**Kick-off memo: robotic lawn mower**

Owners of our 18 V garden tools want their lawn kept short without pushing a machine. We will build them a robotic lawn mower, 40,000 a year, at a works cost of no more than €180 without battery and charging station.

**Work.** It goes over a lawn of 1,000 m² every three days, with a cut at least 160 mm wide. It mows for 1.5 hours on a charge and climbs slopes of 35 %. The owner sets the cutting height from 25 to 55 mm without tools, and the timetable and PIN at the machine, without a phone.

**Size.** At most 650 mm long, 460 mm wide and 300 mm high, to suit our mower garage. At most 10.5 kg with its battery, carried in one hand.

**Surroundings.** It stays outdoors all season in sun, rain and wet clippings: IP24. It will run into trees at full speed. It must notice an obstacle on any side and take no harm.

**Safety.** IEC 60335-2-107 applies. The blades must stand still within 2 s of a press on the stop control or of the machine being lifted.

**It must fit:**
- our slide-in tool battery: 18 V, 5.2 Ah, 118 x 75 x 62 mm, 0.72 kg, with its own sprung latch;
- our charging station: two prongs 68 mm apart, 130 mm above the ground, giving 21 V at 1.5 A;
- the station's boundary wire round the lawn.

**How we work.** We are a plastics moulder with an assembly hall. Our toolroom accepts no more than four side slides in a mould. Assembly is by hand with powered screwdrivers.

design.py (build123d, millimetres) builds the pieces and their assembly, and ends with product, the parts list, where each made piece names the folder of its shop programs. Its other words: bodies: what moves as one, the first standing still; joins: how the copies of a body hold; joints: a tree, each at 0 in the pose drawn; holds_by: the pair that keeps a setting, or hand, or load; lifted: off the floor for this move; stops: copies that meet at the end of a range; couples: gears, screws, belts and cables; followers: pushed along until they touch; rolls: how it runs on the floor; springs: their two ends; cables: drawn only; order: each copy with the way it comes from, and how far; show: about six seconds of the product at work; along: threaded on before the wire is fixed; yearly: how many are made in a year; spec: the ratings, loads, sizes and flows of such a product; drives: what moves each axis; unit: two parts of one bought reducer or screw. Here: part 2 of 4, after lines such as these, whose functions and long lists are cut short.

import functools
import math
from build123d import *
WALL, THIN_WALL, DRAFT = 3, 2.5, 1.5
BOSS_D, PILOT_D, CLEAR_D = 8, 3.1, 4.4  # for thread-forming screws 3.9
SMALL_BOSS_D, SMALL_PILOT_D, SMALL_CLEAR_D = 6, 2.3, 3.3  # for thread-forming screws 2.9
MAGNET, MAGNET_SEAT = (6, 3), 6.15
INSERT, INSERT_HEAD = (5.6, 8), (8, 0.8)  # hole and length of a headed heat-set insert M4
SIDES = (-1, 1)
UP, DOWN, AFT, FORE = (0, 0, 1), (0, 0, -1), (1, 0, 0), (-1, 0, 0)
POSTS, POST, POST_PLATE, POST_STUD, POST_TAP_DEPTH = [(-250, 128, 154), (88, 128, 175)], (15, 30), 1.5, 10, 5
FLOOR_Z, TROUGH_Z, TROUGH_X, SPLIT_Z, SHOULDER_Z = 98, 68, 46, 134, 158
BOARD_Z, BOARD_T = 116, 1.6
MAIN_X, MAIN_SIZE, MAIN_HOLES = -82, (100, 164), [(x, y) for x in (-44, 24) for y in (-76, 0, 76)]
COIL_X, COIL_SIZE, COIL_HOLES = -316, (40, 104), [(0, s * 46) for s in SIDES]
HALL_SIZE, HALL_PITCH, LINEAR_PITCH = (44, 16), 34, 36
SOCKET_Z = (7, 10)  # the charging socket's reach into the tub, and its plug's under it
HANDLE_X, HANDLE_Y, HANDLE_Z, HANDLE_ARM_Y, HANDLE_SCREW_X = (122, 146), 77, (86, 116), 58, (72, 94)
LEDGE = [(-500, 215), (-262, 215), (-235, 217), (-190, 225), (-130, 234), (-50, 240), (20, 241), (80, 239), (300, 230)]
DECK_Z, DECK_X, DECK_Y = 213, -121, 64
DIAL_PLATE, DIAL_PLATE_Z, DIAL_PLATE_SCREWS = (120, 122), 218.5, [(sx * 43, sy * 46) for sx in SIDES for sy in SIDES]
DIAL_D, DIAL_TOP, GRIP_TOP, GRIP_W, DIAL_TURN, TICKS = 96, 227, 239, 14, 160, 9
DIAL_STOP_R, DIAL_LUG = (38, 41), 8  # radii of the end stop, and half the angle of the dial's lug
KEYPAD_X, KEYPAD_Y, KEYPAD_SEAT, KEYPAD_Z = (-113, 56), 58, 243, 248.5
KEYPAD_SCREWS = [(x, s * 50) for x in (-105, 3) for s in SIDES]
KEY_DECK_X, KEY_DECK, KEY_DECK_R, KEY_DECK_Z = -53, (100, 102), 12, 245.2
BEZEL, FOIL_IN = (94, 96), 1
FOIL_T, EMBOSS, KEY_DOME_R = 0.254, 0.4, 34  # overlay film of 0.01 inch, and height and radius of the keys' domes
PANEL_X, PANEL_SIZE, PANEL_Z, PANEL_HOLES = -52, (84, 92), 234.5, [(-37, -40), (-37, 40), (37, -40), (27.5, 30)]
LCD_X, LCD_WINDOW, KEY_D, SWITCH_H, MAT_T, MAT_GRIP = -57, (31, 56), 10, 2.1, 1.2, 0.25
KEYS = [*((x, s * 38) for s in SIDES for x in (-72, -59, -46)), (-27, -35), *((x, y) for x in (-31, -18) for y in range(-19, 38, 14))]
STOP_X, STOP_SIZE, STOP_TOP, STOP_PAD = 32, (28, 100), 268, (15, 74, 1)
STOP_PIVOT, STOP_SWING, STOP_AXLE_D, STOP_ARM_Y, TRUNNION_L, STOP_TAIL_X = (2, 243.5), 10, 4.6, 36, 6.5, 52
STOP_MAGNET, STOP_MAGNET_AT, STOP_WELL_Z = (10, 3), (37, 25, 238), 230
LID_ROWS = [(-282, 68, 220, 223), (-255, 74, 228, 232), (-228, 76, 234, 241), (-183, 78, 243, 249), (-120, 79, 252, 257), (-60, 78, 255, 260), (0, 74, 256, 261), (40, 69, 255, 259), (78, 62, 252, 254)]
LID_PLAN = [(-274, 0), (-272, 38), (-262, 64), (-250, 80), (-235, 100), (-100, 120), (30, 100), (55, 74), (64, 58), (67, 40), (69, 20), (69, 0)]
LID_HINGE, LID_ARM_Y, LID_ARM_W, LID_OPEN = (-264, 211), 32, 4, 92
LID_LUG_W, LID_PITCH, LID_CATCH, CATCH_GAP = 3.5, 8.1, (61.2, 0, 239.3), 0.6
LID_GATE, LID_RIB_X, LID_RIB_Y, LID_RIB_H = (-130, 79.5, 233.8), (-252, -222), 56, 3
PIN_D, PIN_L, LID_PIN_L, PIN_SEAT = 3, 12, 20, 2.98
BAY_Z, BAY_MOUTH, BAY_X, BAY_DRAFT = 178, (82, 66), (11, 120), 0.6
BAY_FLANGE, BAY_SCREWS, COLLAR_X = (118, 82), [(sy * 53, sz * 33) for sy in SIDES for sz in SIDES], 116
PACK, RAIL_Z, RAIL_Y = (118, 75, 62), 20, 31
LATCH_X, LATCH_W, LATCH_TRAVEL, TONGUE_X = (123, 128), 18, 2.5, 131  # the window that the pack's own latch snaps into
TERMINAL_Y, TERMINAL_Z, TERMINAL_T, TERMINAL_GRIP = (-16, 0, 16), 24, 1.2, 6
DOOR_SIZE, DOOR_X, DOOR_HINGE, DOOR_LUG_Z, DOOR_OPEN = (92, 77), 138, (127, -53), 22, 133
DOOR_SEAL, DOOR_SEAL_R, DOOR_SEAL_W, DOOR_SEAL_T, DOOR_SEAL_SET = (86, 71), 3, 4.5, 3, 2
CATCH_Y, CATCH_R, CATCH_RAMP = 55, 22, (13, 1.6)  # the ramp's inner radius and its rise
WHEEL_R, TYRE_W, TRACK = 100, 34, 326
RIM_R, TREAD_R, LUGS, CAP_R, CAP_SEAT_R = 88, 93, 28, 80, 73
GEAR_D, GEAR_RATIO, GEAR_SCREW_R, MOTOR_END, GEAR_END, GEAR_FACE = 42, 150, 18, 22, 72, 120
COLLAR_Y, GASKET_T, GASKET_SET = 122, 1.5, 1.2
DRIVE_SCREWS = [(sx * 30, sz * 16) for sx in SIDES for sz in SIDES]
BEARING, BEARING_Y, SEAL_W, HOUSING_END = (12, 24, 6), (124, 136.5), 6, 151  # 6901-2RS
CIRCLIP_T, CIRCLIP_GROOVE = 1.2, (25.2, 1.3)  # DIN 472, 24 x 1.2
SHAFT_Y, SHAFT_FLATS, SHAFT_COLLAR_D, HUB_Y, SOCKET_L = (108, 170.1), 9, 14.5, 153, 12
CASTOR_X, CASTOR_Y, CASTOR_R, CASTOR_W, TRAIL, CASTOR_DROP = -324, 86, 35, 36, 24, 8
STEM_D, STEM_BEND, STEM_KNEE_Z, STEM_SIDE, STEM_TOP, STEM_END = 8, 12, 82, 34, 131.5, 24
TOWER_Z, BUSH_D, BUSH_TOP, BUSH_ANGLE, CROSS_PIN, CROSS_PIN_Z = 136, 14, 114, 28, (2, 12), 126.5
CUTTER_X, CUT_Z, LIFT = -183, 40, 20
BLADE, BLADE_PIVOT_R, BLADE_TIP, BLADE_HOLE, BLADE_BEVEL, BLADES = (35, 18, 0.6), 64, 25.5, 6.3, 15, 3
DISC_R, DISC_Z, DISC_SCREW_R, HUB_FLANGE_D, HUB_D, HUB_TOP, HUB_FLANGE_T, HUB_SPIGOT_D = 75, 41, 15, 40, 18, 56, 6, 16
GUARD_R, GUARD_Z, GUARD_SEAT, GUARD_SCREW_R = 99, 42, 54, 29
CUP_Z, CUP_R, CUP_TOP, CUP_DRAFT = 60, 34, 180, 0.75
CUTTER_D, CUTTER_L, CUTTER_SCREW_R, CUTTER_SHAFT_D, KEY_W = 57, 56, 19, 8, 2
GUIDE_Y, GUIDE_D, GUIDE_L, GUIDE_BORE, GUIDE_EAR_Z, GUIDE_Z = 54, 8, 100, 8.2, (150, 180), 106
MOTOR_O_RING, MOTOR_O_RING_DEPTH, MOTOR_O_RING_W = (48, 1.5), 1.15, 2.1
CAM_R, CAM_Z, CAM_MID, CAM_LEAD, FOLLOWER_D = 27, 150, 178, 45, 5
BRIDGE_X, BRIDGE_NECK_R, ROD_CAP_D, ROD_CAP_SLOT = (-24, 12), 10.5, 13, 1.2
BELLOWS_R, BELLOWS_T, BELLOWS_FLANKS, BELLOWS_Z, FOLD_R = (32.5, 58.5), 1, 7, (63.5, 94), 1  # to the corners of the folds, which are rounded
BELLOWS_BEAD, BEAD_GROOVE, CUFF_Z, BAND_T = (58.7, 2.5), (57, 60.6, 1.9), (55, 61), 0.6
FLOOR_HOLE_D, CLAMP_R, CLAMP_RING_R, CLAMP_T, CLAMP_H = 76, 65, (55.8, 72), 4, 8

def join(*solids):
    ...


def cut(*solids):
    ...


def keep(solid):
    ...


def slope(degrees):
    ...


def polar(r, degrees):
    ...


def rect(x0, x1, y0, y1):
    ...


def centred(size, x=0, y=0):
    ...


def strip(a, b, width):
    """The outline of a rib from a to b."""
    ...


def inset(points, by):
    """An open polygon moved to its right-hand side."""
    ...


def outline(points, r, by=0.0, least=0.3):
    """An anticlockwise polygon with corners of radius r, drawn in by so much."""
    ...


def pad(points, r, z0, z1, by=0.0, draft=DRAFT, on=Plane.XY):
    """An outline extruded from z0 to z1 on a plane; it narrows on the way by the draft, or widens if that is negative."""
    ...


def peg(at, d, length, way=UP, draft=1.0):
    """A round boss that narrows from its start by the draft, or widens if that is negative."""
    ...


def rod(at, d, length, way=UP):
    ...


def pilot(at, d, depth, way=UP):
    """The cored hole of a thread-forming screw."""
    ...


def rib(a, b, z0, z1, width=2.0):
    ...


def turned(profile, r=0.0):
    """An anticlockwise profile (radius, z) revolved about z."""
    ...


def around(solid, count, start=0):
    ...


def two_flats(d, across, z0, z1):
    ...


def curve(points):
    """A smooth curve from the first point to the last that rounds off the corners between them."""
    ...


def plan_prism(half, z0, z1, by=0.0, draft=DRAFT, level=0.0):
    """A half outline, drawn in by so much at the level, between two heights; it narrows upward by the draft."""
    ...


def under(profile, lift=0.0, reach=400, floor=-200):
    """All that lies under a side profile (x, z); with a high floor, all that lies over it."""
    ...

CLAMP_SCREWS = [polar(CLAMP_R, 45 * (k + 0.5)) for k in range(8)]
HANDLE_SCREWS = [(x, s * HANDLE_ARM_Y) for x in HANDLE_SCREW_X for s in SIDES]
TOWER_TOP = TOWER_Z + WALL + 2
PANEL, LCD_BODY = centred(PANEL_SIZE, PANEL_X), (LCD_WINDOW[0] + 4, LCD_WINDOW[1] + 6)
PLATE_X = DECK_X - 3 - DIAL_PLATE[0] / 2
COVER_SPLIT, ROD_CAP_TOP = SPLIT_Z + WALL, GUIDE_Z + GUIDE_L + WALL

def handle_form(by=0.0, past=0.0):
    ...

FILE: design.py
def make_handle():
    with BuildPart() as handle:
        join(handle_form())
        cut(handle_form(WALL, 1))
        join(*((pad(strip((HANDLE_X[0] - 5, y), (HANDLE_X[1] + 5, y), 1.6), 0, HANDLE_Z[0], HANDLE_Z[1], draft=-0.5) & handle_form(WALL / 2)).solid() for y in range(-36, 37, 18)))
        cut(*(rod((x, y, FLOOR_Z), CLEAR_D, 4, DOWN) for x, y in HANDLE_SCREWS))
    return handle.part


# ---- Console

def lid_section(row, by):
    x, w, shoulder, middle = row
    half = [(w + 2, 200), (w, shoulder - 9), (w - 1.5, shoulder - 0.5), (0.82 * w, shoulder + 0.5), (0.68 * w, shoulder + 1.2), (0.56 * w, middle - 0.6), (0.3 * w, middle)]
    points = [(x, y, z) for y, z in inset([(-y, z) for y, z in half] + half[::-1], by)]
    return Wire([curve(points), Edge.make_line(points[-1], points[0])])


def lid_form(by=0.0):
    return (Solid.make_loft([lid_section(row, by) for row in LID_ROWS]) & plan_prism(LID_PLAN, 205, 270, by, 4, 228)).solid()


def stop_window(by=0.0, z0=248, z1=270):
    return pad(centred((STOP_SIZE[0] + 5, STOP_SIZE[1] + 3), STOP_X + 1), 7, z0, z1, by, -2)


def make_lid():
    x, z = LID_HINGE
    arm = [(x - 3.5, z - 3.5), (x + 3.5, z - 3.5), (x + 4.5, z + 6), (x + 13, z + 10), (x + 13.2, z + 24), (x - 12, z + 24), (x - 11.8, z + 5), (x - 3.7, z + 5)]
    with BuildPart() as lid:
        join(lid_form())
        cut(under(LEDGE))
        # An upright land on one edge, where the gate is cut off
        gate_x, gate_y, gate_z = LID_GATE
        join((pad(rect(gate_x - 5, gate_x + 5, gate_y - 1.5, gate_y), 0, gate_z - 3, gate_z + 2, draft=0) - under(LEDGE)).solid())
        cut(lid_form(THIN_WALL))
        cut(stop_window())
        for y in (s * LID_ARM_Y + k * LID_PITCH / 2 for s in SIDES for k in SIDES):
            plan = centred((40, LID_ARM_W), x, y)
            blank = pad(arm, 2, -y - 5, -y + 5, draft=0, on=Plane.XZ) & pad(plan, 0, z + 6, z - 5, draft=0.5).fuse(pad(plan, 0, z + 6, z + 26, draft=-0.5))
            join((blank.solid() & lid_form(THIN_WALL / 2)).solid())
            cut(rod((x, y - 3, z), PIN_SEAT, 6, (0, 1, 0)))
        for s in SIDES:
            blank = pad(strip(*((end, s * LID_RIB_Y) for end in LID_RIB_X), 1.3), 0, z + 8, z + 35, draft=-0.5)
            join(((blank & lid_form(THIN_WALL / 2)) - lid_form(THIN_WALL).moved(Pos(0, 0, -LID_RIB_H))).solid())
        # Holder of the catch's magnet
        foot = Vector(LID_CATCH) + (0, 0, CATCH_GAP)
        join((peg(foot, 9, 20, UP, -0.6) & lid_form(THIN_WALL / 2)).solid())
        cut(rod(foot, MAGNET_SEAT, MAGNET[1]), peg(foot + (0, 0, MAGNET[1]), 5.2, 8, UP, 1))
    return lid.part


def tray(points, r, top, low, screws, seat):
    """A plate with a rim, and cups that sink its screws."""
    with BuildPart() as plate:
        join(pad(points, r, low, top, draft=2))
        cut(pad(points, r, low, top - THIN_WALL, THIN_WALL, 2))
        join(*(peg((x, y, top - 1), 10.4, top - 1 - seat, DOWN) for x, y in screws))
        cut(*(peg((x, y, top), 6.4, top - seat - THIN_WALL, DOWN) for x, y in screws), *(rod((x, y, seat), SMALL_CLEAR_D, 4) for x, y in screws))
    return plate.part


def sector(r0, r1, a0, a1):
    return [polar(r0, a0), polar(r1, a0), polar(r1, a1), polar(r0, a1)]


def make_dial_plate():
    """Its origin lies on the dial's axis."""
    shift, top = PLATE_X - CUTTER_X, DIAL_PLATE_Z
    with BuildPart() as plate:
        join(tray(centred(DIAL_PLATE, shift), 14, top, DECK_Z, [(shift + x, y) for x, y in DIAL_PLATE_SCREWS], DECK_Z))
        cut(rod((0, 0, DECK_Z), 36, 8))
        # One tick for each 5 mm of cutting height
        cut(*(pad(strip(polar(DIAL_D / 2 + 1.5, a), polar(DIAL_D / 2 + 7.5, a), 1.6), 0, top - 0.5, top + 1, draft=0) for a in (2 * DIAL_TURN * k / (TICKS - 1) - DIAL_TURN for k in range(TICKS))))
        # End stop of the dial, both ways
        join(pad(sector(*DIAL_STOP_R, DIAL_TURN + DIAL_LUG, 360 - DIAL_TURN - DIAL_LUG), 0, top - 1, top + 2.8, draft=0))
    return plate.part


def dial_form(by=0.0, past=0.0):
    r, low = DIAL_D / 2, DIAL_PLATE_Z + 0.5
    arch = [(-r + 3, DIAL_TOP - 5 - past), (r - 3, DIAL_TOP - 5 - past), (r - 4.5, GRIP_TOP - 7), (14, GRIP_TOP - 1), (-14, GRIP_TOP - 1), (-r + 4.5, GRIP_TOP - 7)]
    with BuildPart() as form:
        join(turned([(0, low - past), (r - by, low - past), (r - by - 0.3, DIAL_TOP - 1.5 - by * 0.6), (r - 1.8 - by * 0.6, DIAL_TOP - by), (0, DIAL_TOP - by)]))
        join((pad(arch, 3, -20, 20, by, 0, Plane.XZ) & pad(centred((DIAL_D + 10, GRIP_W + 2)), 0, DIAL_TOP - 4, GRIP_TOP + 1, by, 5)).solid())
        join(peg((0, 0, DIAL_TOP - 4), 33 - 2 * by, GRIP_TOP - DIAL_TOP + 4 - by, UP, 4))
    return form.part


SPINDLE_TIP, SPINDLE_TOP = (10, 8), 224


def make_dial():
    with BuildPart() as dial:
        join(dial_form())
        cut(dial_form(THIN_WALL, 1))
        # Ring that presses the O-ring, socket for the spindle and stop lug
        for feature in (turned([(13.1, DECK_Z + 2), (15.6, DECK_Z + 2), (15.85, GRIP_TOP), (12.85, GRIP_TOP)]), pad(sector(*DIAL_STOP_R, -DIAL_LUG, DIAL_LUG), 0, DIAL_PLATE_Z + 0.5, GRIP_TOP, draft=-0.5)):
            join((feature & dial_form(1, 5)).solid())
        join(peg((0, 0, GRIP_TOP - 1), 16, GRIP_TOP - DECK_Z - 4.5, DOWN, 0.6))
        cut(pad(centred(SPINDLE_TIP), 2, SPINDLE_TOP, DECK_Z, -0.05, -0.5), rod((0, 0, SPINDLE_TOP), CLEAR_D, WALL), rod((0, 0, GRIP_TOP), 10.5, 4.5, DOWN), peg((0, 0, GRIP_TOP - 4), 10.2, GRIP_TOP - 4 - SPINDLE_TOP - WALL, DOWN, 0.6))
        cut(rod((0, 0, GRIP_TOP - 1.5), 14.2, 2))
        # Pointer
        cut(pad([(DIAL_D / 2 - 14, -2.5), (DIAL_D / 2 - 6, 0), (DIAL_D / 2 - 14, 2.5)], 0.5, GRIP_TOP - 6.2, GRIP_TOP, draft=0) - dial_form(0.5))
    return dial.part


def make_dial_cap():
    with BuildPart() as cap:
        join(turned([(4, -5.2), (4.9, -5.2), (5.42, -4.4), (5.42, -1.5), (7, -1.5), (7, -0.3), (6.7, 0), (0, 0), (0, -1.5), (3.9, -1.5)]))
    return cap.part


def make_keypad_plate():
    """A bezel round the keypad's foil; it also keeps the stop button in its bearings."""
    top, low, (length, width) = KEYPAD_Z, KEYPAD_Z - THIN_WALL, STOP_SIZE
    with BuildPart() as plate:
        join(tray(rect(*KEYPAD_X, -KEYPAD_Y, KEYPAD_Y), 9, top, 232, KEYPAD_SCREWS, KEYPAD_SEAT))
        cut(under(LEDGE, 0.2))
        cut(pad(centred(BEZEL, KEY_DECK_X), 10, low, top, draft=-15), pad(centred((length + 2, width), STOP_X + 1), 6, low - 1, top + 1, -0.5, 0))
    return plate.part


def foil_form(by=0.0):
    """All that lies under the keypad's foil, or under its top."""
    with BuildPart() as form:
        join(pad(centred(KEY_DECK, KEY_DECK_X), KEY_DECK_R, KEY_DECK_Z - 5, KEY_DECK_Z + by, FOIL_IN, 0))
        dome = Solid.make_sphere(KEY_DOME_R + by, Plane((0, 0, EMBOSS - KEY_DOME_R))) & rod((0, 0, -1), KEY_D + 2, 3)
        join(*(Pos(x, y, KEY_DECK_Z) * dome.solid() for x, y in KEYS))
    return form.part


def make_keypad_foil():
    """Clear over the display, embossed to shallow domes that give under a finger, and bonded all over to the deck, which it seals."""
    with BuildPart() as foil:
        join(foil_form(FOIL_T))
        cut(foil_form())
    return foil.part


def make_keymat():
    """Plungers between the foil's keys and the switches, joined by a web that grips the board's bosses."""
    top = KEY_DECK_Z - WALL
    low = top - MAT_T
    with BuildPart() as mat:
        join(pad(PANEL, 4, low, top, -1, 0))
        join(*(peg((x, y, top), KEY_D - 1, WALL + EMBOSS, UP, 2) for x, y in KEYS), *(peg((x, y, low), 4, low - PANEL_Z - BOARD_T - SWITCH_H - 0.1, DOWN, 2) for x, y in KEYS))
        cut(pad(PANEL, 4, KEY_DECK_Z, KEY_DECK_Z + 1, draft=0) - foil_form())
        cut(pad(centred(LCD_BODY, LCD_X), 0, low - 1, top, -0.3, 0), *(rod((PANEL_X + x, y, low - 1), SMALL_BOSS_D - 2 * MAT_GRIP, 3) for x, y in PANEL_HOLES))
    return mat.part


def stop_form(by=0.0, past=0.0):
    low = STOP_PIVOT[1]
    side = [(-20, low - 15), (20, low - 15), (20, STOP_TOP - 8), (6, STOP_TOP), (-4, STOP_TOP), (-20, STOP_TOP - 5)]
    across = [(-60, low - 15), (60, low - 15), (60, STOP_TOP - 7), (36, STOP_TOP + 0.5), (-36, STOP_TOP + 0.5), (-60, STOP_TOP - 7)]
    with BuildPart() as form:
        join(pad(centred(STOP_SIZE), 6, low - past, STOP_TOP + 2, by - past * slope(1), 1))
        keep(pad(side, 6, -70, 70, by, 0, Plane.XZ))
        keep(pad(across, 6, -30, 30, by, 0, Plane.YZ))
    return form.part


def make_stop_button():
    """It swings as one, wherever the hand strikes it."""
    (pivot, low), (magnet_x, magnet_y, foot), (d, high) = STOP_PIVOT, STOP_MAGNET_AT, STOP_MAGNET
    magnets = [(magnet_x - STOP_X, s * magnet_y) for s in SIDES]
    with BuildPart() as button:
        join(stop_form(), (stop_form().moved(Pos(0, 0, STOP_PAD[2])) & pad(centred(STOP_PAD), 4, STOP_TOP - 4, STOP_TOP + 2, -0.5, 10)).solid())
        # Arm, trunnions and tail
        join(pad(rect(pivot - STOP_X, STOP_TAIL_X - STOP_X, -STOP_ARM_Y, STOP_ARM_Y), 0, low, low + THIN_WALL, draft=0),
             rod((pivot - STOP_X, -STOP_ARM_Y - TRUNNION_L, low), STOP_AXLE_D, 2 * (STOP_ARM_Y + TRUNNION_L), (0, 1, 0)))
        cut(stop_form(THIN_WALL, 1))
        # Holders of the magnets, and the guide of the spring
        join(*((peg((x, y, foot), d + 4.2, STOP_TOP - foot, UP, -0.5) & stop_form(1, 8)).solid() for x, y in magnets), peg((0, 0, STOP_TOP - 1.5), 5.4, 16, DOWN))
        cut(peg((0, 0, STOP_TOP - THIN_WALL), 2.4, 15, DOWN, -0.6))
        for x, y in magnets:
            cut(rod((x, y, foot), d + 0.15, high), (peg((x, y, foot + high), d - 0.6, STOP_TOP - foot, UP, 0.5) & stop_form(THIN_WALL, 8)).solid())
    return button.part


STOP_SPRING = {"wire": 0.8, "outer": 8, "active_coils": 12, "free_length": 42, "fitted_length": STOP_TOP - THIN_WALL - STOP_WELL_Z, "ends": "closed"}


def make_stop_spring():
    with BuildPart() as spring:
        with BuildSketch():
            Circle(STOP_SPRING["outer"] / 2)
            Circle(STOP_SPRING["outer"] / 2 - STOP_SPRING["wire"], mode=Mode.SUBTRACT)
        extrude(amount=STOP_SPRING["fitted_length"])
    return spring.part


ELECTRODE = [(0, -9), (1, -9), (1.25, -8.6), (1.25, 0), (2.5, 0), (2.5, 0.8), (1.6, 1.5), (0, 1.5)]


def make_rain_electrode():
    with BuildPart() as pin:
        join(turned(ELECTRODE))
    return pin.part


# ---- Battery bay; these pieces have their origin at the height of the bay's middle

BAY_SEAT = COLLAR_X + GASKET_SET
BAY_END, PACK_X, CATCH_X = BAY_X[0] + THIN_WALL, BAY_X[0] + THIN_WALL + 3, DOOR_X + 0.1


def bay_form(by=0.0, past=0.0):
    return pad(centred(BAY_MOUTH), 4, BAY_X[1] + past, BAY_X[0] + by, by - THIN_WALL - past * slope(BAY_DRAFT), BAY_DRAFT, Plane.YZ)


def pack_rail(s, by=0.0):
    """Rail of an 18 V slide-in tool battery."""
    return pad(rect(s * RAIL_Y, s * 43, RAIL_Z - 1.6, RAIL_Z + 1.6), 0, BAY_X[0] + 1, BAY_X[0] + 76 + by, -by, 0.5, Plane.YZ)


def latch_window(z0=BAY_MOUTH[1] / 2 - 1, z1=BAY_MOUTH[1] / 2 + 4):
    return pad(rect(*LATCH_X, -LATCH_W / 2, LATCH_W / 2), 0, z0, z1, draft=-0.5)


def terminal_places():
    return [facing((BAY_END, y - TERMINAL_T / 2, TERMINAL_Z), (0, 1, 0), AFT) for y in TERMINAL_Y]


def bay_body():
    (hinge_x, hinge_y), roof = DOOR_HINGE, BAY_MOUTH[1] / 2
    with BuildPart() as room:
        join(bay_form(THIN_WALL, 1))
        cut(*(pack_rail(s) for s in SIDES))
    with BuildPart() as bay:
        join(bay_form(), pad(centred(BAY_FLANGE), 5, BAY_SEAT, BAY_X[1], draft=0, on=Plane.YZ))
        join(*(pad(centred((9, 4.2), hinge_y, s * DOOR_LUG_Z), 0, BAY_X[1] - 1, hinge_x + 3.8, draft=0.5, on=Plane.YZ) for s in SIDES))
        join(peg((BAY_X[1] - 1, CATCH_Y, 0), 10.4, CATCH_X - BAY_X[1] - 0.2, AFT), rod((CATCH_X - 1.4, CATCH_Y, 0), 6.4, 4.3, AFT))
        join(*(pad(centred((5.4, 14), y, TERMINAL_Z), 1, BAY_X[0] + 1, BAY_END - TERMINAL_GRIP, draft=1, on=Plane.YZ) for y in TERMINAL_Y))
        cut(room.part)
        join(pad(rect(-LATCH_W / 2 - 6, LATCH_W / 2 + 6, roof, roof + THIN_WALL), 0, BAY_X[1] - 1, TONGUE_X, draft=0.5, on=Plane.YZ))
        cut(latch_window())
        cut(*(rod((BAY_SEAT, y, z), CLEAR_D, 4, AFT) for y, z in BAY_SCREWS), pilot((CATCH_X + 2.9, CATCH_Y, 0), PILOT_D, 20, FORE))
        cut(*(rod((hinge_x, hinge_y, s * DOOR_LUG_Z - 3), PIN_SEAT, 6) for s in SIDES))
    return bay.part


def make_battery_bay():
    """It is moulded round its three terminals, so that its end is tight."""
    terminal = make_battery_terminal()
    with BuildPart() as bay:
        join(bay_body())
        cut(*(terminal.moved(place) for place in terminal_places()))
    return bay.part


TERMINAL_EDGE = [(-12, 3), (-4.5, 3), (-4.5, 5), (-3, 5), (-3, 3), (-1.5, 3), (-1.5, 5), (17, 5), (19, 3)]
TERMINAL = [*((x, -y) for x, y in TERMINAL_EDGE), *TERMINAL_EDGE[::-1]]


def make_battery_terminal():
    """A blade for the pack, with notches that key it into the bay's wall and a solder tab for its lead."""
    with BuildPart() as blade:
        with BuildSketch():
            Polygon(*TERMINAL, align=None)
        extrude(amount=TERMINAL_T)
    return blade.part


BAY_GASKET = (centred(BAY_MOUTH), 4, (THIN_WALL + 0.2, 2 * WALL + 0.5))


def make_bay_gasket():
    points, r, (inner, outer) = BAY_GASKET
    with BuildPart() as gasket:
        join(pad(points, r, 0, GASKET_T, -outer, 0))
        cut(pad(points, r, 0, GASKET_T, -inner, 0))
    return gasket.part


def make_door_seal():
    with BuildPart() as seal:
        join(pad(centred(DOOR_SEAL), DOOR_SEAL_R, 0, DOOR_SEAL_T, -DOOR_SEAL_W, 0))
        cut(pad(centred(DOOR_SEAL), DOOR_SEAL_R, 0, DOOR_SEAL_T, draft=0))
    return seal.part


def door_form(by=0.0, past=0.0):
    return pad(centred(DOOR_SIZE), 6, BAY_X[1] + DOOR_SEAL_SET - past, DOOR_X - by, by - past * slope(DRAFT), DRAFT, Plane.YZ)


def make_battery_door():
    hinge_x, hinge_y = DOOR_HINGE
    with BuildPart() as door:
        join(door_form())
        chamfer(door.faces().sort_by(Axis.X)[-1].edges(), 1)
        for s in SIDES:
            z = s * (DOOR_LUG_Z - 4.3)
            join(pad(rect(hinge_y - 3.5, -DOOR_SIZE[0] / 2 + 2, z - 2, z + 2), 0, hinge_x - 3.4, hinge_x + 3.4, draft=0.5, on=Plane.YZ))
            cut(rod((hinge_x, hinge_y, z - 3), PIN_D + 0.2, 6))
        cut(door_form(THIN_WALL, 1))
        cut(pad(centred((52, 36), -4, -2), 3, DOOR_X - 0.4, DOOR_X + 1, draft=0, on=Plane.YZ))
    return door.part


def make_door_catch():
    """A turn button; z is its axis, and it holds the door with its +x side. Its ramp draws the door onto the seal."""
    with BuildPart() as catch:
        with BuildSketch():
            Circle(CATCH_R)
            with Locations((7, 0)):
                Rectangle(18, 2 * CATCH_R, mode=Mode.INTERSECT)
            Circle(7)
        extrude(amount=2.8)
        join(pad(centred((4.2, 34), 10), 1.5, 2, 8.5, draft=3))
        cut(rod((0, 0, 0), 6.7, 3), turned([(CATCH_RAMP[0], 0), (CATCH_R + 1, 0), (CATCH_R + 1, CATCH_RAMP[1])]))
    return catch.part


# ---- Wheels; z is the axle and points outward, the origin lies in the middle of the tread

WEB_Z, SPOKES, BARBS, BARB_ANGLE, CAP_TURN = 7, 12, 4, 16, 54


def rim_r(z):
    return RIM_R - (TYRE_W / 2 - z) * slope(1)


def barb_windows():
    """Openings in the web, which end in ledges for the cap's barbs."""
    low, ledge, seat = WEB_Z - WALL - 1, TYRE_W / 2 - 5, CAP_SEAT_R
    window = turned([(seat - 3, low), (seat + 0.9, low), (seat + 0.7, ledge), (seat - 2, ledge)]) & pad(centred((20, 24), seat), 0, low, ledge + 1, draft=5)
    return around(window.solid(), BARBS, CAP_TURN)


def make_wheel():
    edge, seat, hub = TYRE_W / 2, CAP_SEAT_R, HUB_Y - TRACK / 2
    with BuildPart() as wheel:
        join(turned([(0, hub), (9.2, hub), (9.5, WEB_Z - WALL), (seat + 3.2, WEB_Z - WALL), (seat + 3.5, edge - WALL), (RIM_R - 3.4, edge - WALL), (RIM_R - 2.9, -edge), (rim_r(-edge), -edge),
                     (RIM_R, edge), (seat + 0.4, edge), (seat, edge - 4), (seat - 0.1, WEB_Z), (0, WEB_Z)]))
        spoke = rib((8, 0), (RIM_R - 2, 0), edge - 1, -10, 2.3) - rod((0, 0, WEB_Z - 1), 2 * seat + 4, edge)
        join(*around(spoke.solid(), SPOKES, CAP_TURN + 180 / SPOKES))
        cut(*barb_windows())
        cut(two_flats(BEARING[0] + 0.1, SHAFT_FLATS + 0.1, hub, WEB_Z))
    return wheel.part


def make_tyre():
    edge = TYRE_W / 2
    lug = [(-3.6, TREAD_R - 2), (3.6, TREAD_R - 2), (2.6, WHEEL_R), (-2.6, WHEEL_R)]
    with BuildPart() as tyre:
        join(turned([(rim_r(-edge), -edge), (TREAD_R - 0.8, -edge), (TREAD_R, 0), (TREAD_R - 0.5, edge), (RIM_R, edge)]))
        join(*around(pad(lug, 0, 0, edge, draft=1), LUGS), *around(pad(lug, 0, 0, -edge, draft=1), LUGS, 180 / LUGS))
    return tyre.part


def make_wheel_cap():
    edge, seat = TYRE_W / 2, CAP_SEAT_R
    with BuildPart() as cap:
        join(turned([(0, edge + 0.2), (66, edge + 0.2), (68, edge + 1.2), (seat - 2.7, edge + 1.2), (seat - 2.4, edge - 8), (seat - 0.2, edge - 8),
                     (seat - 0.05, edge), (CAP_R, edge), (CAP_R - 0.1, edge + 2.2), (seat - 1, edge + 3.8), (67.5, edge + 3.8), (66, edge + 2.7), (0, edge + 2.7)]))
        barb = Face(outline([(seat - 1, edge - 7.8), (seat - 0.3, edge - 7.8), (seat + 0.4, edge - 5.6), (seat + 0.4, edge - 5.05), (seat - 1, edge - 5.05)], 0)).moved(Plane.XZ.location)
        join(*around(Solid.revolve(barb, BARB_ANGLE, Axis.Z), BARBS, -BARB_ANGLE / 2))
        cut(*around(pad(centred((6, 100), CAP_R / 2 - 1), 2.5, edge + 1.7, edge + 6, draft=-10), 3))
    return cap.part


# ---- Wheel drives; z is the axle and points outward, the origin lies in the middle of the mower

FLANGE_Y = COLLAR_Y + GASKET_SET
HOUSING_BORE, CIRCLIP_Y, GEAR_SCREW_L = BEARING[1] + 0.01, BEARING_Y[1] + BEARING[2] + 0.1, 12  # the bore is H7
GEAR_SCREWS = [polar(GEAR_SCREW_R, 45 + 90 * k) for k in range(4)]


def make_motor_housing():
    bore = BEARING[1] / 2
    with BuildPart() as housing:
        join(pad(centred((72, 44)), 6, FLANGE_Y, FLANGE_Y + WALL, draft=0), rod((0, 0, FLANGE_Y), GEAR_D + 9, WALL), peg((0, 0, FLANGE_Y + 1), GEAR_D + 1.9, FLANGE_Y + 1 - GEAR_FACE, DOWN, 2))
        cut(peg((0, 0, FLANGE_Y + WALL), GEAR_D + 0.2, FLANGE_Y + WALL - GEAR_FACE - 2.8, DOWN, 3))
        join(peg((0, 0, GEAR_FACE + 2), 2 * bore + 6.6, HOUSING_END - GEAR_FACE - 2, UP, 1.2))
        join(*around(pad([(bore + 1, GEAR_FACE + 2), (22, GEAR_FACE + 2), (21.5, FLANGE_Y + WALL), (bore + 2, HOUSING_END - 6), (bore + 1, HOUSING_END - 6)], 0, -2, 2, draft=0, on=Plane.XZ)
                     .intersect(*[pad(centred((60, 3.2)), 0, GEAR_FACE + 2, HOUSING_END, draft=1.5)]).solid(), 4))
        # Each gearbox screw has a pad, and room for its head beside the bearings' boss
        join(*(peg((x, y, FLANGE_Y + WALL), 6.6, FLANGE_Y + WALL - GEAR_FACE - 2, DOWN, -2) for x, y in GEAR_SCREWS))
        cut(*(peg((x, y, FLANGE_Y + WALL), 6.6, HOUSING_END - FLANGE_Y, UP, -1) for x, y in GEAR_SCREWS))
        cut(rod((0, 0, CIRCLIP_Y), *CIRCLIP_GROOVE))
        cut(rod((0, 0, BEARING_Y[0]), HOUSING_BORE, 30), peg((0, 0, GEAR_FACE), 21.1, 5, UP, -3), peg((0, 0, HOUSING_END), 2 * bore + 1, 0.6, DOWN, 45))
        cut(*(rod((x, y, FLANGE_Y), CLEAR_D, WALL) for x, y in DRIVE_SCREWS), *(peg((x, y, FLANGE_Y + WALL), 3.3, FLANGE_Y + WALL - GEAR_FACE, DOWN, -1) for x, y in GEAR_SCREWS))
    return housing.part


DRIVE_GASKET_D = (GEAR_D + 2.2, GEAR_D + 9)


def make_drive_gasket():
    with BuildPart() as gasket:
        with BuildSketch():
            Circle(DRIVE_GASKET_D[1] / 2)
            Circle(DRIVE_GASKET_D[0] / 2, mode=Mode.SUBTRACT)
        extrude(amount=GASKET_T)
    return gasket.part


SHAFT_CHAMFER, SHAFT_THREAD, SHAFT_TAP_DEPTH, SHAFT_DRILL_DEPTH = 0.5, 5, 13, 16
SHAFT_COLLAR = (BEARING_Y[0] + BEARING[2], BEARING_Y[1])


def make_wheel_shaft():
    r, (start, end), c = BEARING[0] / 2, SHAFT_Y, SHAFT_CHAMFER
    with BuildPart() as shaft:
        join(turned([(0, start), (r - c, start), (r, start + c), (r, SHAFT_COLLAR[0]), (SHAFT_COLLAR_D / 2, SHAFT_COLLAR[0]), (SHAFT_COLLAR_D / 2, SHAFT_COLLAR[1]),
                     (r, SHAFT_COLLAR[1]), (r, end - c), (r - c, end), (0, end)]))
        cut(*(pad(rect(s * SHAFT_FLATS / 2, s * 10, -10, 10), 0, z0, z1, draft=0) for s in SIDES for z0, z1 in ((start, start + SOCKET_L), (HUB_Y, end))))
        cut(rod((0, 0, end), SHAFT_THREAD, SHAFT_TAP_DEPTH, DOWN), rod((0, 0, end), SHAFT_THREAD - 0.8, SHAFT_DRILL_DEPTH, DOWN))
    return shaft.part


def make_gearbox_ring():
    with BuildPart() as ring:
        join(turned([(3, GEAR_END), (GEAR_D / 2, GEAR_END), (GEAR_D / 2, GEAR_FACE), (10.5, GEAR_FACE), (10.5, GEAR_FACE + 2), (8.1, GEAR_FACE + 2), (8.1, GEAR_FACE - 9), (17, GEAR_FACE - 9), (17, GEAR_END + 3), (3, GEAR_END + 3)]))
        cut(*(rod((x, y, GEAR_FACE), 3, 7, DOWN) for x, y in GEAR_SCREWS))
    return ring.part


def make_gearbox_carrier():
    """Three stages of planets, and the output with its socket."""
    with BuildPart() as carrier:
        join(turned([(2.6, GEAR_END + 3.2), (16.5, GEAR_END + 3.2), (16.5, GEAR_FACE - 9.2), (8.05, GEAR_FACE - 9.2), (8.05, GEAR_FACE - 0.5), (0, GEAR_FACE - 0.5), (0, GEAR_END + 12.2), (2.6, GEAR_END + 12.2)]))
        cut(two_flats(BEARING[0] + 0.1, SHAFT_FLATS + 0.16, SHAFT_Y[0] - 0.5, GEAR_FACE))
    return carrier.part


def stator(d, z0, z1, rotor_d, shaft_d):
    """A brushless motor's case and windings, with its bearings at both ends."""
    bore = shaft_d / 2 + 0.02
    return turned([(0, z0), (d / 2 - 1, z0), (d / 2, z0 + 1), (d / 2, z1), (bore, z1), (bore, z1 - 9), (rotor_d / 2 + 0.5, z1 - 9), (rotor_d / 2 + 0.5, z0 + 11), (bore, z0 + 11), (bore, z0 + 3), (0, z0 + 3)])


def make_wheel_stator():
    with BuildPart() as case:
        join(stator(GEAR_D, MOTOR_END, GEAR_END, 20, 5))
    return case.part


def make_wheel_rotor():
    with BuildPart() as rotor:
        join(rod((0, 0, MOTOR_END + 3.2), 5, GEAR_END + 12 - MOTOR_END - 3.2), rod((0, 0, MOTOR_END + 11.2), 20, GEAR_END - MOTOR_END - 20.4))
    return rotor.part


# ---- Castors; the origin lies on the floor, on the swivel's axis

def stem_corners(side):
    return [(0, 0, STEM_TOP), (0, 0, STEM_KNEE_Z), (TRAIL, side * STEM_SIDE, STEM_KNEE_Z), (TRAIL, side * STEM_SIDE, CASTOR_R), (TRAIL, -side * STEM_END, CASTOR_R)]


def make_castor_stem():
    with BuildPart() as stem:
        with BuildLine() as path:
            FilletPolyline(*stem_corners(1), radius=STEM_BEND)
        with BuildSketch(Plane.XY.offset(STEM_TOP)):
            Circle(STEM_D / 2)
        sweep(path=path.wire())
        cut(rod((-STEM_D, 0, CROSS_PIN_Z), CROSS_PIN[0], 2 * STEM_D, AFT))
    return stem.part


def make_castor_half():
    """Two are welded to a hollow wheel; z is the axle."""
    r, edge, bore = CASTOR_R, CASTOR_W / 2, STEM_D / 2 + 0.15
    tread = [(r, 0), (r - 0.1, 7), (r - 3, 14), (r - 9, edge - 1)]
    with BuildPart() as half:
        with BuildSketch(Plane.XZ):
            with BuildLine():
                inner = [(r - THIN_WALL, 0), *inset(tread, -THIN_WALL)[1:3], (r - 9.5, edge - 1 - THIN_WALL)]
                Bezier(*tread)
                Polyline(tread[-1], (8, edge - 1), (7, edge), (bore + 0.15, edge), (bore, 0), (bore + 2.4, 0), (bore + 2.7, inner[-1][1]), inner[-1])
                Bezier(*inner)
                Line(inner[0], tread[0])
            make_face()
        revolve(axis=Axis.Z)
        # Half of the rim is a tongue and half a step, which locate the other half
        join(Solid.revolve(Face(outline(rect(r - THIN_WALL, r - 1.3, -1.5, 0), 0)).moved(Plane.XZ.location), 170, Axis.Z).rotate(Axis.Z, 5))
        cut(Solid.revolve(Face(outline(rect(r - THIN_WALL - 1, r - 1.2, 0, 1.6), 0)).moved(Plane.XZ.location), 180, Axis.Z).rotate(Axis.Z, 180))
    return half.part


def make_castor_bush():
    with BuildPart() as bush:
        with BuildSketch(Plane.XY.offset(FLOOR_Z - WALL)):
            SlotCenterToCenter(HALL_PITCH, 11)
            Circle(BUSH_D / 2 + 3)
        extrude(amount=WALL)
        join(peg((0, 0, FLOOR_Z), BUSH_D + 0.4, BUSH_TOP - FLOOR_Z, UP, 0.6))
        cut(peg((0, 0, BUSH_TOP), STEM_D + 0.2, 30, DOWN, -0.5), *(rod((s * HALL_PITCH / 2, 0, FLOOR_Z - WALL), CLEAR_D, WALL) for s in SIDES))
    return bush.part

def make_castor_cap():
    """Holds the lift magnet on the stem, and bears the nose's weight under the tower's roof."""
    low, r = BUSH_TOP + CASTOR_DROP, BUSH_D / 2 - 0.25
    with BuildPart() as cap:
        join(turned([(4.5, low), (r, low), (r - 0.16, TOWER_Z - 1), (r - 1, TOWER_Z), (0, TOWER_Z), (0, STEM_TOP + 3), (3.03, STEM_TOP + 3), (3.03, STEM_TOP), (4.05, STEM_TOP), (4.14, low + 0.5)]))
        cut(rod((-r, 0, CROSS_PIN_Z), CROSS_PIN[0] + 0.1, 2 * r, AFT))
    return cap.part


# ---- Cutter; the origin lies on the floor, on the disc's axis

CUTTER_SCREWS = [polar(CUTTER_SCREW_R, 45 + 90 * k) for k in range(4)]
GUARD_SCREWS = [polar(GUARD_SCREW_R, 90 * k) for k in range(4)]
MOTOR_FACE, GUARD_TOP, DISC_TOP = CUP_Z + WALL, CUP_Z - 1, DISC_Z + WALL
CAM_RISE = CAM_LEAD / 360
# The pin touches the ramp at the ramp's inner edge, where it is steepest
FOLLOWER_Z = CAM_MID + FOLLOWER_D / 2 * math.hypot(1, CAM_LEAD / (2 * math.pi * (CAM_R - 1.3)))
JOURNAL_Z, BRIDGE_Z = DECK_Z - 7, GUIDE_EAR_Z[1] + LIFT


def cup_r(z):
    return CUP_R + (z - CUP_Z) * slope(CUP_DRAFT)


def cup_form(by=0.0, past=0.0):
    return turned([(0, CUP_Z + by), (CUP_R - by, CUP_Z + by), (cup_r(CUP_TOP + past) - by, CUP_TOP + past), (0, CUP_TOP + past)])


def cable_slot(by=0.0):
    return pad(rect(-40, -28, -5, 5), 0, MOTOR_FACE + CUTTER_L + 3, CUP_TOP + 2, by, -3)


def make_motor_cup():
    low, top = GUIDE_EAR_Z
    with BuildPart() as cup:
        join(cup_form())
        join(*(peg((0, s * GUIDE_Y, top), GUIDE_D + 6.6, top - low, DOWN, 0.6) for s in SIDES), *(rib((0, s * CUP_R), (0, s * (GUIDE_Y - 5)), top, low, 3.2) for s in SIDES))
        join(rod((cup_r(CUP_TOP) - 2.5, 0, FOLLOWER_Z), FOLLOWER_D + 6, 10, AFT))
        cut(cup_form(WALL, 8), cable_slot())
        # A foot for the bellows' cuff, with the bosses of the guard
        join(turned([(CUP_R - 2.3, GUARD_SEAT), (cup_r(GUARD_SEAT), GUARD_SEAT), (CUP_R, CUP_Z), (CUP_R - 2.5, CUP_Z)]), *(peg((x, y, CUP_Z), BOSS_D, CUP_Z - GUARD_SEAT, DOWN) for x, y in GUARD_SCREWS))
        cut(*(pilot((x, y, GUARD_SEAT), PILOT_D, 7.5) for x, y in GUARD_SCREWS))
        cut(*(rod((0, s * GUIDE_Y, low), GUIDE_BORE, top - low) for s in SIDES), rod((CUP_R - 4, 0, FOLLOWER_Z), FOLLOWER_D - 0.04, 14, AFT))
        bore, cord = MOTOR_O_RING
        cut(turned(rect((bore + cord - MOTOR_O_RING_W) / 2, (bore + cord + MOTOR_O_RING_W) / 2, MOTOR_FACE - MOTOR_O_RING_DEPTH, MOTOR_FACE)))
        cut(rod((0, 0, CUP_Z), 25.1, WALL), *(rod((x, y, CUP_Z), CLEAR_D, WALL) for x, y in CUTTER_SCREWS))
    return cup.part


def cam_neck():
    """The groove by which the cam hangs in its bridge."""
    return turned(rect(BRIDGE_NECK_R, 16, BRIDGE_Z - 0.5, BRIDGE_Z + WALL + 0.5))


def make_height_cam():
    """A helical ramp on a spindle: the cup's pin rests on it, and the dial turns it."""
    def ramp(angle):
        top = CAM_MID - angle * CAM_RISE
        lean = (top - CAM_Z - 1) * slope(0.6)
        return Wire.make_polygon([(*polar(r, angle), z) for r, z in ((CAM_R - 1.3 - lean, CAM_Z + 1), (CAM_R + 1.3 + lean, CAM_Z + 1), (CAM_R + 1.3, top), (CAM_R - 1.3, top))])

    with BuildPart() as cam:
        join(turned([(11.5, CAM_Z), (CAM_R + 2.5, CAM_Z), (CAM_R + 2.5, CAM_Z + WALL), (14.4, CAM_Z + WALL), (13.5, JOURNAL_Z), (10, JOURNAL_Z), (9.88, DECK_Z + 3), (0, DECK_Z + 3),
                     (0, DECK_Z), (7, DECK_Z), (7.4, BRIDGE_Z - 2.5), (10.7, BRIDGE_Z - 3.5)]))
        cut(cam_neck())
        gap = pad(sector(CAM_R - 8, CAM_R + 8, DIAL_TURN + 10, 350 - DIAL_TURN), 0, CAM_Z, JOURNAL_Z, -0.05, -1)
        join((Solid.make_loft([ramp(a) for a in range(-DIAL_TURN - 10, DIAL_TURN + 11, 10)]) - gap).solid())
        join(pad(centred(SPINDLE_TIP), 2, DECK_Z + 2, SPINDLE_TOP, -0.08, 0.5))
        cut(pilot((0, 0, SPINDLE_TOP), PILOT_D, 12, DOWN))
    return cam.part


def make_cam_bridge():
    """It caps both guide rods, and holds the cam up by its neck whenever the dial is off."""
    (fore, aft), end, top = BRIDGE_X, ROD_CAP_D / 2 - 1, BRIDGE_Z + WALL
    plan = [(fore, -30), (-end, -GUIDE_Y), (end, -GUIDE_Y), (aft, -30), (aft, 30), (end, GUIDE_Y), (-end, GUIDE_Y), (fore, 30)]
    with BuildPart() as bridge:
        join(pad(plan, 0, BRIDGE_Z, top, draft=0), *(peg((0, s * GUIDE_Y, BRIDGE_Z), ROD_CAP_D + 0.2, ROD_CAP_TOP - BRIDGE_Z) for s in SIDES))
        chamfer(bridge.edges().group_by(Axis.Z)[-1], 1)
        join(rib((fore + 2, -30), (fore + 2, 30), top - 1, top + 5.5, 2.4))
        cut(rod((0, 0, BRIDGE_Z), 2 * BRIDGE_NECK_R + 0.6, WALL), pad(rect(0, aft + 1, -BRIDGE_NECK_R - 0.3, BRIDGE_NECK_R + 0.3), 0, BRIDGE_Z, top, draft=0))
        cut(*(peg((0, s * GUIDE_Y, GUIDE_Z + GUIDE_L), GUIDE_D + 0.1, 8, DOWN, -1) for s in SIDES))
    return bridge.part


CUFF_R, BEAD_Z = CUP_R + BELLOWS_T / 2 - 0.25, FLOOR_Z - BEAD_GROOVE[2] / 2


def bellows_line():
    """The middle of the bellows' wall, from its cuff up to its bead."""
    (inner, outer), (low, top), neck = BELLOWS_R, BELLOWS_Z, CLAMP_RING_R[0] - 1.3
    folds = [(outer if k % 2 else inner, low + (top - low) * k / BELLOWS_FLANKS) for k in range(1, BELLOWS_FLANKS)]
    with BuildLine() as line:
        FilletPolyline((CUFF_R, CUFF_Z[0]), (CUFF_R, low), *folds, (neck, top), (neck, BEAD_Z), (BELLOWS_BEAD[0], BEAD_Z), radius=FOLD_R)
    return line.wire()


def make_bellows():
    """Deep folds in EPDM of 50 Shore A: about 2 N stretches them to the lowest cut, and the cutter weighs 10."""
    middle = bellows_line()
    with BuildPart() as bellows:
        with BuildSketch(Plane.XZ):
            trace(middle.edges(), line_width=BELLOWS_T)
            with Locations((BELLOWS_BEAD[0], BEAD_Z)):
                Circle(BELLOWS_BEAD[1] / 2)
        revolve(axis=Axis.Z)
    return bellows.part


def make_clamp_ring():
    """A channel whose groove squeezes the bellows' bead by a quarter against the tub."""
    (inner, outer), (lip, wall, depth), low, web = CLAMP_RING_R, BEAD_GROOVE, FLOOR_Z - CLAMP_H, FLOOR_Z - CLAMP_T
    with BuildPart() as ring:
        join(turned([(inner + 0.1, low), (inner + 2.6, low), (inner + 2.8, web), (outer - 2.6, web), (outer - 2.4, low), (outer - 0.15, low), (outer, FLOOR_Z),
                     (wall, FLOOR_Z), (wall, FLOOR_Z - depth), (lip, FLOOR_Z - depth), (lip, BEAD_Z - BELLOWS_T / 2), (inner, BEAD_Z - BELLOWS_T / 2)]))
        cut(*(peg((x, y, FLOOR_Z), CLEAR_D, CLAMP_T, DOWN, -0.6) for x, y in CLAMP_SCREWS))
    return ring.part


def guard_line(by=0.0):
    return inset([(0, GUARD_SEAT), (42, GUARD_SEAT), (48, GUARD_TOP), (GUARD_R - 8, GUARD_TOP), (GUARD_R - 1, GUARD_TOP - 7), (GUARD_R, GUARD_Z)], by)


def make_guard():
    under_side = GUARD_SEAT - THIN_WALL
    with BuildPart() as guard:
        join(turned([*guard_line(THIN_WALL)[:5], (GUARD_R - THIN_WALL, GUARD_Z), *guard_line()[::-1]]))
        # Ribs, and a ring that keeps clippings from the hub
        join(*around(rib((43.5, 0), (GUARD_R - 7, 0), GUARD_TOP - 1, GUARD_TOP - 6.5) & turned([(0, GUARD_Z), *guard_line(1)[::-1]]), 6),
             turned([(22.2, under_side - 3.5), (23.8, under_side - 3.5), (24, under_side + 1), (22, under_side + 1)]))
        # Holes for the hub and the screws, and drains
        cut(rod((0, 0, under_side), HUB_D + 2, THIN_WALL), *(rod((x, y, under_side), CLEAR_D, THIN_WALL) for x, y in GUARD_SCREWS), *around(rod((39, 0, under_side), 4, THIN_WALL), 4, 45))
    return guard.part


def make_cutter_stator():
    with BuildPart() as case:
        join(stator(CUTTER_D, -MOTOR_FACE - CUTTER_L, -MOTOR_FACE, 28, 10).mirror(Plane.XY), turned(rect(5.02, 12.5, MOTOR_FACE - 2, MOTOR_FACE)))
        cut(*(rod((x, y, MOTOR_FACE), 4, 8) for x, y in CUTTER_SCREWS))
    return case.part


def make_cutter_rotor():
    with BuildPart() as rotor:
        join(rod((0, 0, HUB_TOP), 10, MOTOR_FACE + CUTTER_L - 3.2 - HUB_TOP), rod((0, 0, MOTOR_FACE + 9.2), 28, CUTTER_L - 20.4), rod((0, 0, DISC_Z + 0.5), CUTTER_SHAFT_D - 0.02, HUB_TOP - DISC_Z))
        join(pad(rect(0, CUTTER_SHAFT_D / 2 + 0.8, -KEY_W / 2, KEY_W / 2), 0, DISC_Z + 3, HUB_TOP - 2, draft=0))  # key DIN 6885, 2 x 2
        cut(rod((0, 0, DISC_Z + 0.5), 4, 11))
    return rotor.part


DISC_SCREWS = [polar(DISC_SCREW_R, 60 + 120 * k) for k in range(3)]
HUB_CHAMFER = 0.5


def make_disc_hub():
    c, top = HUB_CHAMFER, DISC_TOP + HUB_FLANGE_T
    with BuildPart() as hub:
        join(turned([(CUTTER_SHAFT_D / 2, DISC_Z), (HUB_SPIGOT_D / 2 - c, DISC_Z), (HUB_SPIGOT_D / 2, DISC_Z + c), (HUB_SPIGOT_D / 2, DISC_TOP), (HUB_FLANGE_D / 2, DISC_TOP), (HUB_FLANGE_D / 2, top),
                     (HUB_D / 2, top), (HUB_D / 2, HUB_TOP - c), (HUB_D / 2 - c, HUB_TOP), (CUTTER_SHAFT_D / 2 + c, HUB_TOP), (CUTTER_SHAFT_D / 2, HUB_TOP - c)]))
        cut(pad(rect(0, CUTTER_SHAFT_D / 2 + 1, -KEY_W / 2, KEY_W / 2), 0, DISC_Z, HUB_TOP, draft=0), *(rod((x, y, DISC_TOP), 4, HUB_FLANGE_T) for x, y in DISC_SCREWS))
    return hub.part


BLADE_PIVOTS = [polar(BLADE_PIVOT_R, 360 * k / BLADES) for k in range(BLADES)]


def make_blade_disc():
    with BuildPart() as disc:
        join(turned([(HUB_SPIGOT_D / 2 + 0.05, DISC_Z), (DISC_R, DISC_Z), (DISC_R - 0.2, DISC_TOP + 4), (DISC_R - 2.6, DISC_TOP + 4), (DISC_R - 2.8, DISC_TOP), (HUB_SPIGOT_D / 2 + 0.05, DISC_TOP)]))
        join(*(peg((x, y, DISC_TOP - 1), 11.6, DISC_Z + INSERT[1] + 2 - DISC_TOP) for x, y in BLADE_PIVOTS), *around(rib((HUB_FLANGE_D / 2 + 2, 0), (DISC_R - 1.5, 0), DISC_TOP - 1, DISC_TOP + 2.5), 2 * BLADES))
        # The inserts' heads lie flush with the underside, so each blade screw tightens on brass
        cut(*(rod((x, y, DISC_Z), *size) for x, y in BLADE_PIVOTS for size in ((INSERT[0], INSERT[1] + 1), (INSERT_HEAD[0] + 0.1, INSERT_HEAD[1]))),
            *(rod((x, y, DISC_Z), CLEAR_D, WALL) for x, y in DISC_SCREWS))
    return disc.part


BLADE_CORNER, BLADE_LAND = 1, 0.05


def make_blade():
    """Both long edges are ground; the origin lies on its pivot."""
    length, width, t = BLADE
    run = (t - BLADE_LAND) / slope(BLADE_BEVEL)
    with BuildPart() as blade:
        with BuildSketch():
            with Locations((BLADE_TIP - length / 2, 0)):
                RectangleRounded(length, width, BLADE_CORNER)
            Circle(BLADE_HOLE / 2, mode=Mode.SUBTRACT)
        extrude(amount=t)
        keep(pad([(-width / 2, 0), (width / 2, 0), (width / 2, BLADE_LAND), (width / 2 - run, t), (run - width / 2, t), (-width / 2, BLADE_LAND)], 0, -length, length, draft=0, on=Plane.YZ))
    return blade.part


# A shoulder screw: the blade swings on the shoulder; the origin lies under the shoulder
BLADE_SCREW = [(0, -6.5), (1.6, -6.5), (2, -6.1), (2, 0), (3, 0), (3, 1.1), (4.5, 1.1), (4.5, 2.6), (3.5, 3.6), (0, 3.6)]
BLADE_SCREW_SOCKET = (3, 2)


def make_blade_screw():
    with BuildPart() as screw:
        join(turned(BLADE_SCREW))
        with BuildSketch(Plane.XY.offset(BLADE_SCREW[-1][1])):
            RegularPolygon(BLADE_SCREW_SOCKET[0] / 2, 6, major_radius=False)
        extrude(amount=-BLADE_SCREW_SOCKET[1], mode=Mode.SUBTRACT)
    return screw.part


# ---- Boards

BOARD_CORNER = 4
HALL_HOLES, LINEAR_HOLES = ([(s * pitch / 2, 0) for s in SIDES] for pitch in (HALL_PITCH, LINEAR_PITCH))


def bare_board(size, holes, hole_d):
    with BuildPart() as board:
        with BuildSketch():
            RectangleRounded(*size, BOARD_CORNER)
            with Locations(*holes):
                Circle(hole_d / 2, mode=Mode.SUBTRACT)
        extrude(amount=BOARD_T)
    return board.part


def make_main_board():
    return bare_board(MAIN_SIZE, MAIN_HOLES, 4.3)


def make_display_board():
    return bare_board(PANEL_SIZE, PANEL_HOLES, 3.2)


def make_coil_board():
    return bare_board(COIL_SIZE, COIL_HOLES, 4.3)


def make_hall_board():
    return bare_board(HALL_SIZE, HALL_HOLES, 4.3)


def make_linear_hall_board():
    return bare_board(HALL_SIZE, LINEAR_HOLES, 3.2)


# ---- Standard parts and bought units

def make_pan_screw(d, length, head_d, head_h, pointed=False):
    tip = [(0.1 * d, -length), (d / 2, 0.8 * d - length)] if pointed else [(0.39 * d, -length), (d / 2, 0.12 * d - length)]
    with BuildPart() as screw:
        join(turned([(0, -length), *tip, (d / 2, 0), (head_d / 2, 0), (head_d / 2, 0.5 * head_h), (0.32 * head_d, head_h), (0, head_h)]))
        cut(*(pad(centred(size), 0, head_h, 0.45 * head_h, draft=0) for size in ((0.52 * head_d, 0.2 * d), (0.2 * d, 0.52 * head_d))))
    return screw.part


def make_cap_screw(d, length, head_d, key):
    with BuildPart() as screw:
        join(rod((0, 0, -length), d, length), rod((0, 0, 0), head_d, d))
        with BuildSketch(Plane.XY.offset(d)):
            RegularPolygon(key / 2, 6, major_radius=False)
        extrude(amount=-0.55 * d, mode=Mode.SUBTRACT)
    return screw.part


def make_ring(bore, outside, width):
    with BuildPart() as ring:
        with BuildSketch():
            Circle(outside / 2)
            if bore:
                Circle(bore / 2, mode=Mode.SUBTRACT)
        extrude(amount=width)
    return ring.part


def make_insert():
    """The origin lies on its head; the knurl is drawn as melted in."""
    (head, high), (hole, length) = INSERT_HEAD, INSERT
    with BuildPart() as insert:
        join(turned([(2, 0), (head / 2, 0), (head / 2, high), (hole / 2 + 0.04, high), (hole / 2 + 0.04, length), (2, length)]))
    return insert.part


def make_circlip():
    r = CIRCLIP_GROOVE[0] / 2
    with BuildPart() as clip:
        with BuildSketch():
            Circle(r)
            with Locations((0.5, 0)):
                Circle(r - 2.1, mode=Mode.SUBTRACT)
            with Locations(*((r - 2.5, s * 3) for s in SIDES)):
                Circle(2)
                Circle(0.8, mode=Mode.SUBTRACT)
            with Locations((r, 0)):
                Rectangle(8, 2.4, mode=Mode.SUBTRACT)
        extrude(amount=CIRCLIP_T)
    return clip.part


def make_band():
    """A one-ear clamp, pinched shut on the bellows' cuff."""
    r, low, top = CUFF_R + BELLOWS_T / 2, CUFF_Z[0] + 0.5, CUFF_Z[1] - 0.5
    with BuildPart() as band:
        join(turned(rect(r, r + BAND_T, low, top)), pad(rect(r + 0.2, r + 3, -3.5, 3.5), 0.8, low, top, draft=0))
    return band.part


def make_vent():
    with BuildPart() as vent:
        join(turned([(1.2, -5.5), (2.2, -5.5), (2.95, -WALL - 0.05), (2.45, -WALL - 0.05), (2.45, 0), (6, 0), (6, 2), (5, 3), (0, 3), (0, 1), (1.2, 1)]))
    return vent.part


def make_dowel(d, length):
    with BuildPart() as dowel:
        Cylinder(d / 2, length, align=(Align.CENTER, Align.CENTER, Align.MIN))
        chamfer(dowel.edges().filter_by(GeomType.CIRCLE), d / 10)
    return dowel.part


def make_o_ring(bore, cord):
    with BuildPart() as ring:
        Torus((bore + cord) / 2, cord / 2)
    return ring.part


def make_lip_seal():
    bore, outside, _ = BEARING
    with BuildPart() as seal:
        join(turned([(outside / 2 - 1.5, 0), (outside / 2, 0), (outside / 2, SEAL_W), (bore / 2, SEAL_W), (bore / 2, 2), (bore / 2 + 1.2, 2), (bore / 2 + 1.2, SEAL_W - 1.5), (outside / 2 - 1.5, SEAL_W - 1.5)]))
    return seal.part


def make_shell_post():
    """A rubber buffer, with the tapped plate that is bonded into its foot."""
    with BuildPart() as post:
        join(rod((0, 0, 0), POST[0], POST[1] - POST_PLATE))
        cut(rod((0, 0, 0), 4, POST_TAP_DEPTH))
    return post.part


def make_post_stud():
    """The plate and stud that are bonded to the buffer's head."""
    with BuildPart() as stud:
        join(rod((0, 0, POST[1]), POST[0], POST_PLATE, DOWN), rod((0, 0, POST[1]), 4, POST_STUD))
        chamfer(stud.edges().group_by(Axis.Z)[-1], 0.4)
    return stud.part


def make_battery():
    length, width, height = PACK
    with BuildPart() as pack:
        join(pad(centred((width, height)), 6, PACK_X, PACK_X + length, draft=0, on=Plane.YZ))
        cut(*(pack_rail(s, 0.12) for s in SIDES))
        cut(*(pad(centred((TERMINAL_T, 10.4), y, TERMINAL_Z), 0, PACK_X, PACK_X + 17, draft=0, on=Plane.YZ) for y in TERMINAL_Y))
        cut(*(pad(centred((4, 30), s * width / 2, -6), 0, PACK_X + length - 12, PACK_X + length - 3, draft=0, on=Plane.YZ) for s in SIDES))
        cut(pad(rect(LATCH_X[0] - 1, PACK_X + length, -15, 15), 0, height / 2 - 17, height / 2, draft=0))
    return pack.part


def make_battery_latch():
    """The pack's own sprung catch: it rides under the bay's tongue on its ramp, and a thumb on its step lets it go."""
    (fore, aft), end, top = LATCH_X, PACK_X + PACK[0], PACK[2] / 2
    side = [(fore - 0.9, top - 17 + LATCH_TRAVEL), (end, top - 17 + LATCH_TRAVEL), (end, top - 11), (aft + 1, top - 11), (aft + 1, top), (fore - 0.9, top)]
    with BuildPart() as latch:
        join(pad(side, 0, -14.9, 14.9, draft=0, on=Plane.XZ), pad([(fore - 0.9, top), (aft - 0.2, top), (aft - 0.2, top + 4), (aft - 1, top + 4)], 0, 0.5 - LATCH_W / 2, LATCH_W / 2 - 0.5, draft=0, on=Plane.XZ))
    return latch.part


def make_lcd():
    low = KEY_DECK_Z - WALL - 0.3 - PANEL_Z - BOARD_T
    with BuildPart() as lcd:
        join(pad(centred(LCD_BODY), 0, 0, low, draft=0), pad(centred(LCD_WINDOW), 1, low, low + WALL - 0.2, 0.3, 0))
    return lcd.part


def make_rocker_switch():
    with BuildPart() as switch:
        join(pad(centred((21, 15)), 0, 0, 2, draft=0), pad(centred((19, 12.7)), 0, -11, 0, draft=0), pad(centred((7.8, 4.8)), 0, -17.1, -11, draft=0))
        join(pad([(-8.3, 2), (8.3, 2), (8.3, 5.1), (-8.3, 3.1)], 0, -5, 5, draft=0, on=Plane.XZ))
        join(*(pad([(s * 9.5, -3.05), (s * 9.5, -7), (s * 10.1, -3.05)][::s], 0, -3, 3, draft=0, on=Plane.XZ) for s in SIDES))
    return switch.part


def make_switch_boot():
    with BuildPart() as boot:
        join(pad(centred((23.4, 17.4)), 1.5, 0, 6.5, draft=0))
        cut(pad(centred((20.4, 14.4)), 0, 0, 2, draft=0), pad(centred((19, 13)), 0, 2, 5.5, draft=0))
    return boot.part


def make_usb_socket():
    """USB type A, for a panel."""
    with BuildPart() as socket:
        join(turned([(0, -22), (9.6, -22), (10.5, -WALL - 0.05), (10, -WALL - 0.05), (10, 0), (12.5, 0), (12.5, 2.5), (0, 2.5)]))
        cut(pad(centred((12.5, 5.1)), 0, 2.5, -7, draft=0))
    return socket.part


def make_usb_plug():
    with BuildPart() as plug:
        join(rod((0, 0, 2.5), 22, 2), pad(centred((12.6, 5.2)), 0, 2.5, -3, draft=0))
    return plug.part


def make_charging_socket():
    """With its plug in it; it lies in the open under the nose, and is pulled before the shell comes off."""
    with BuildPart() as socket:
        join(turned([(0, -SOCKET_Z[0]), (4.6, -SOCKET_Z[0]), (5.45, -WALL - 0.05), (4.95, -WALL - 0.05), (4.95, 0), (7, 0), (7, 2), (5.5, 2), (5, SOCKET_Z[1]), (0, SOCKET_Z[1])]))
    return socket.part


def facing(at, way, x_dir=None):
    """A place whose z points the given way."""
    return Plane(at, x_dir=x_dir, z_dir=way).location


# The left drive comes first, then the right one
DRIVES = [facing((0, 0, WHEEL_R), (0, s, 0), (s, 0, 0)) for s in SIDES]
CASTORS = [Pos(CASTOR_X, s * CASTOR_Y) for s in SIDES]
CUTTER, BAY = Pos(CUTTER_X, 0), Pos(0, 0, BAY_Z)
HALL_BOARDS = {"LIFT_LEFT": CASTORS[0] * Pos(0, 0, TOWER_TOP) * Rot(0, 0, 180 - BUSH_ANGLE), "LIFT_RIGHT": CASTORS[1] * Pos(0, 0, TOWER_TOP) * Rot(0, 0, BUSH_ANGLE)}
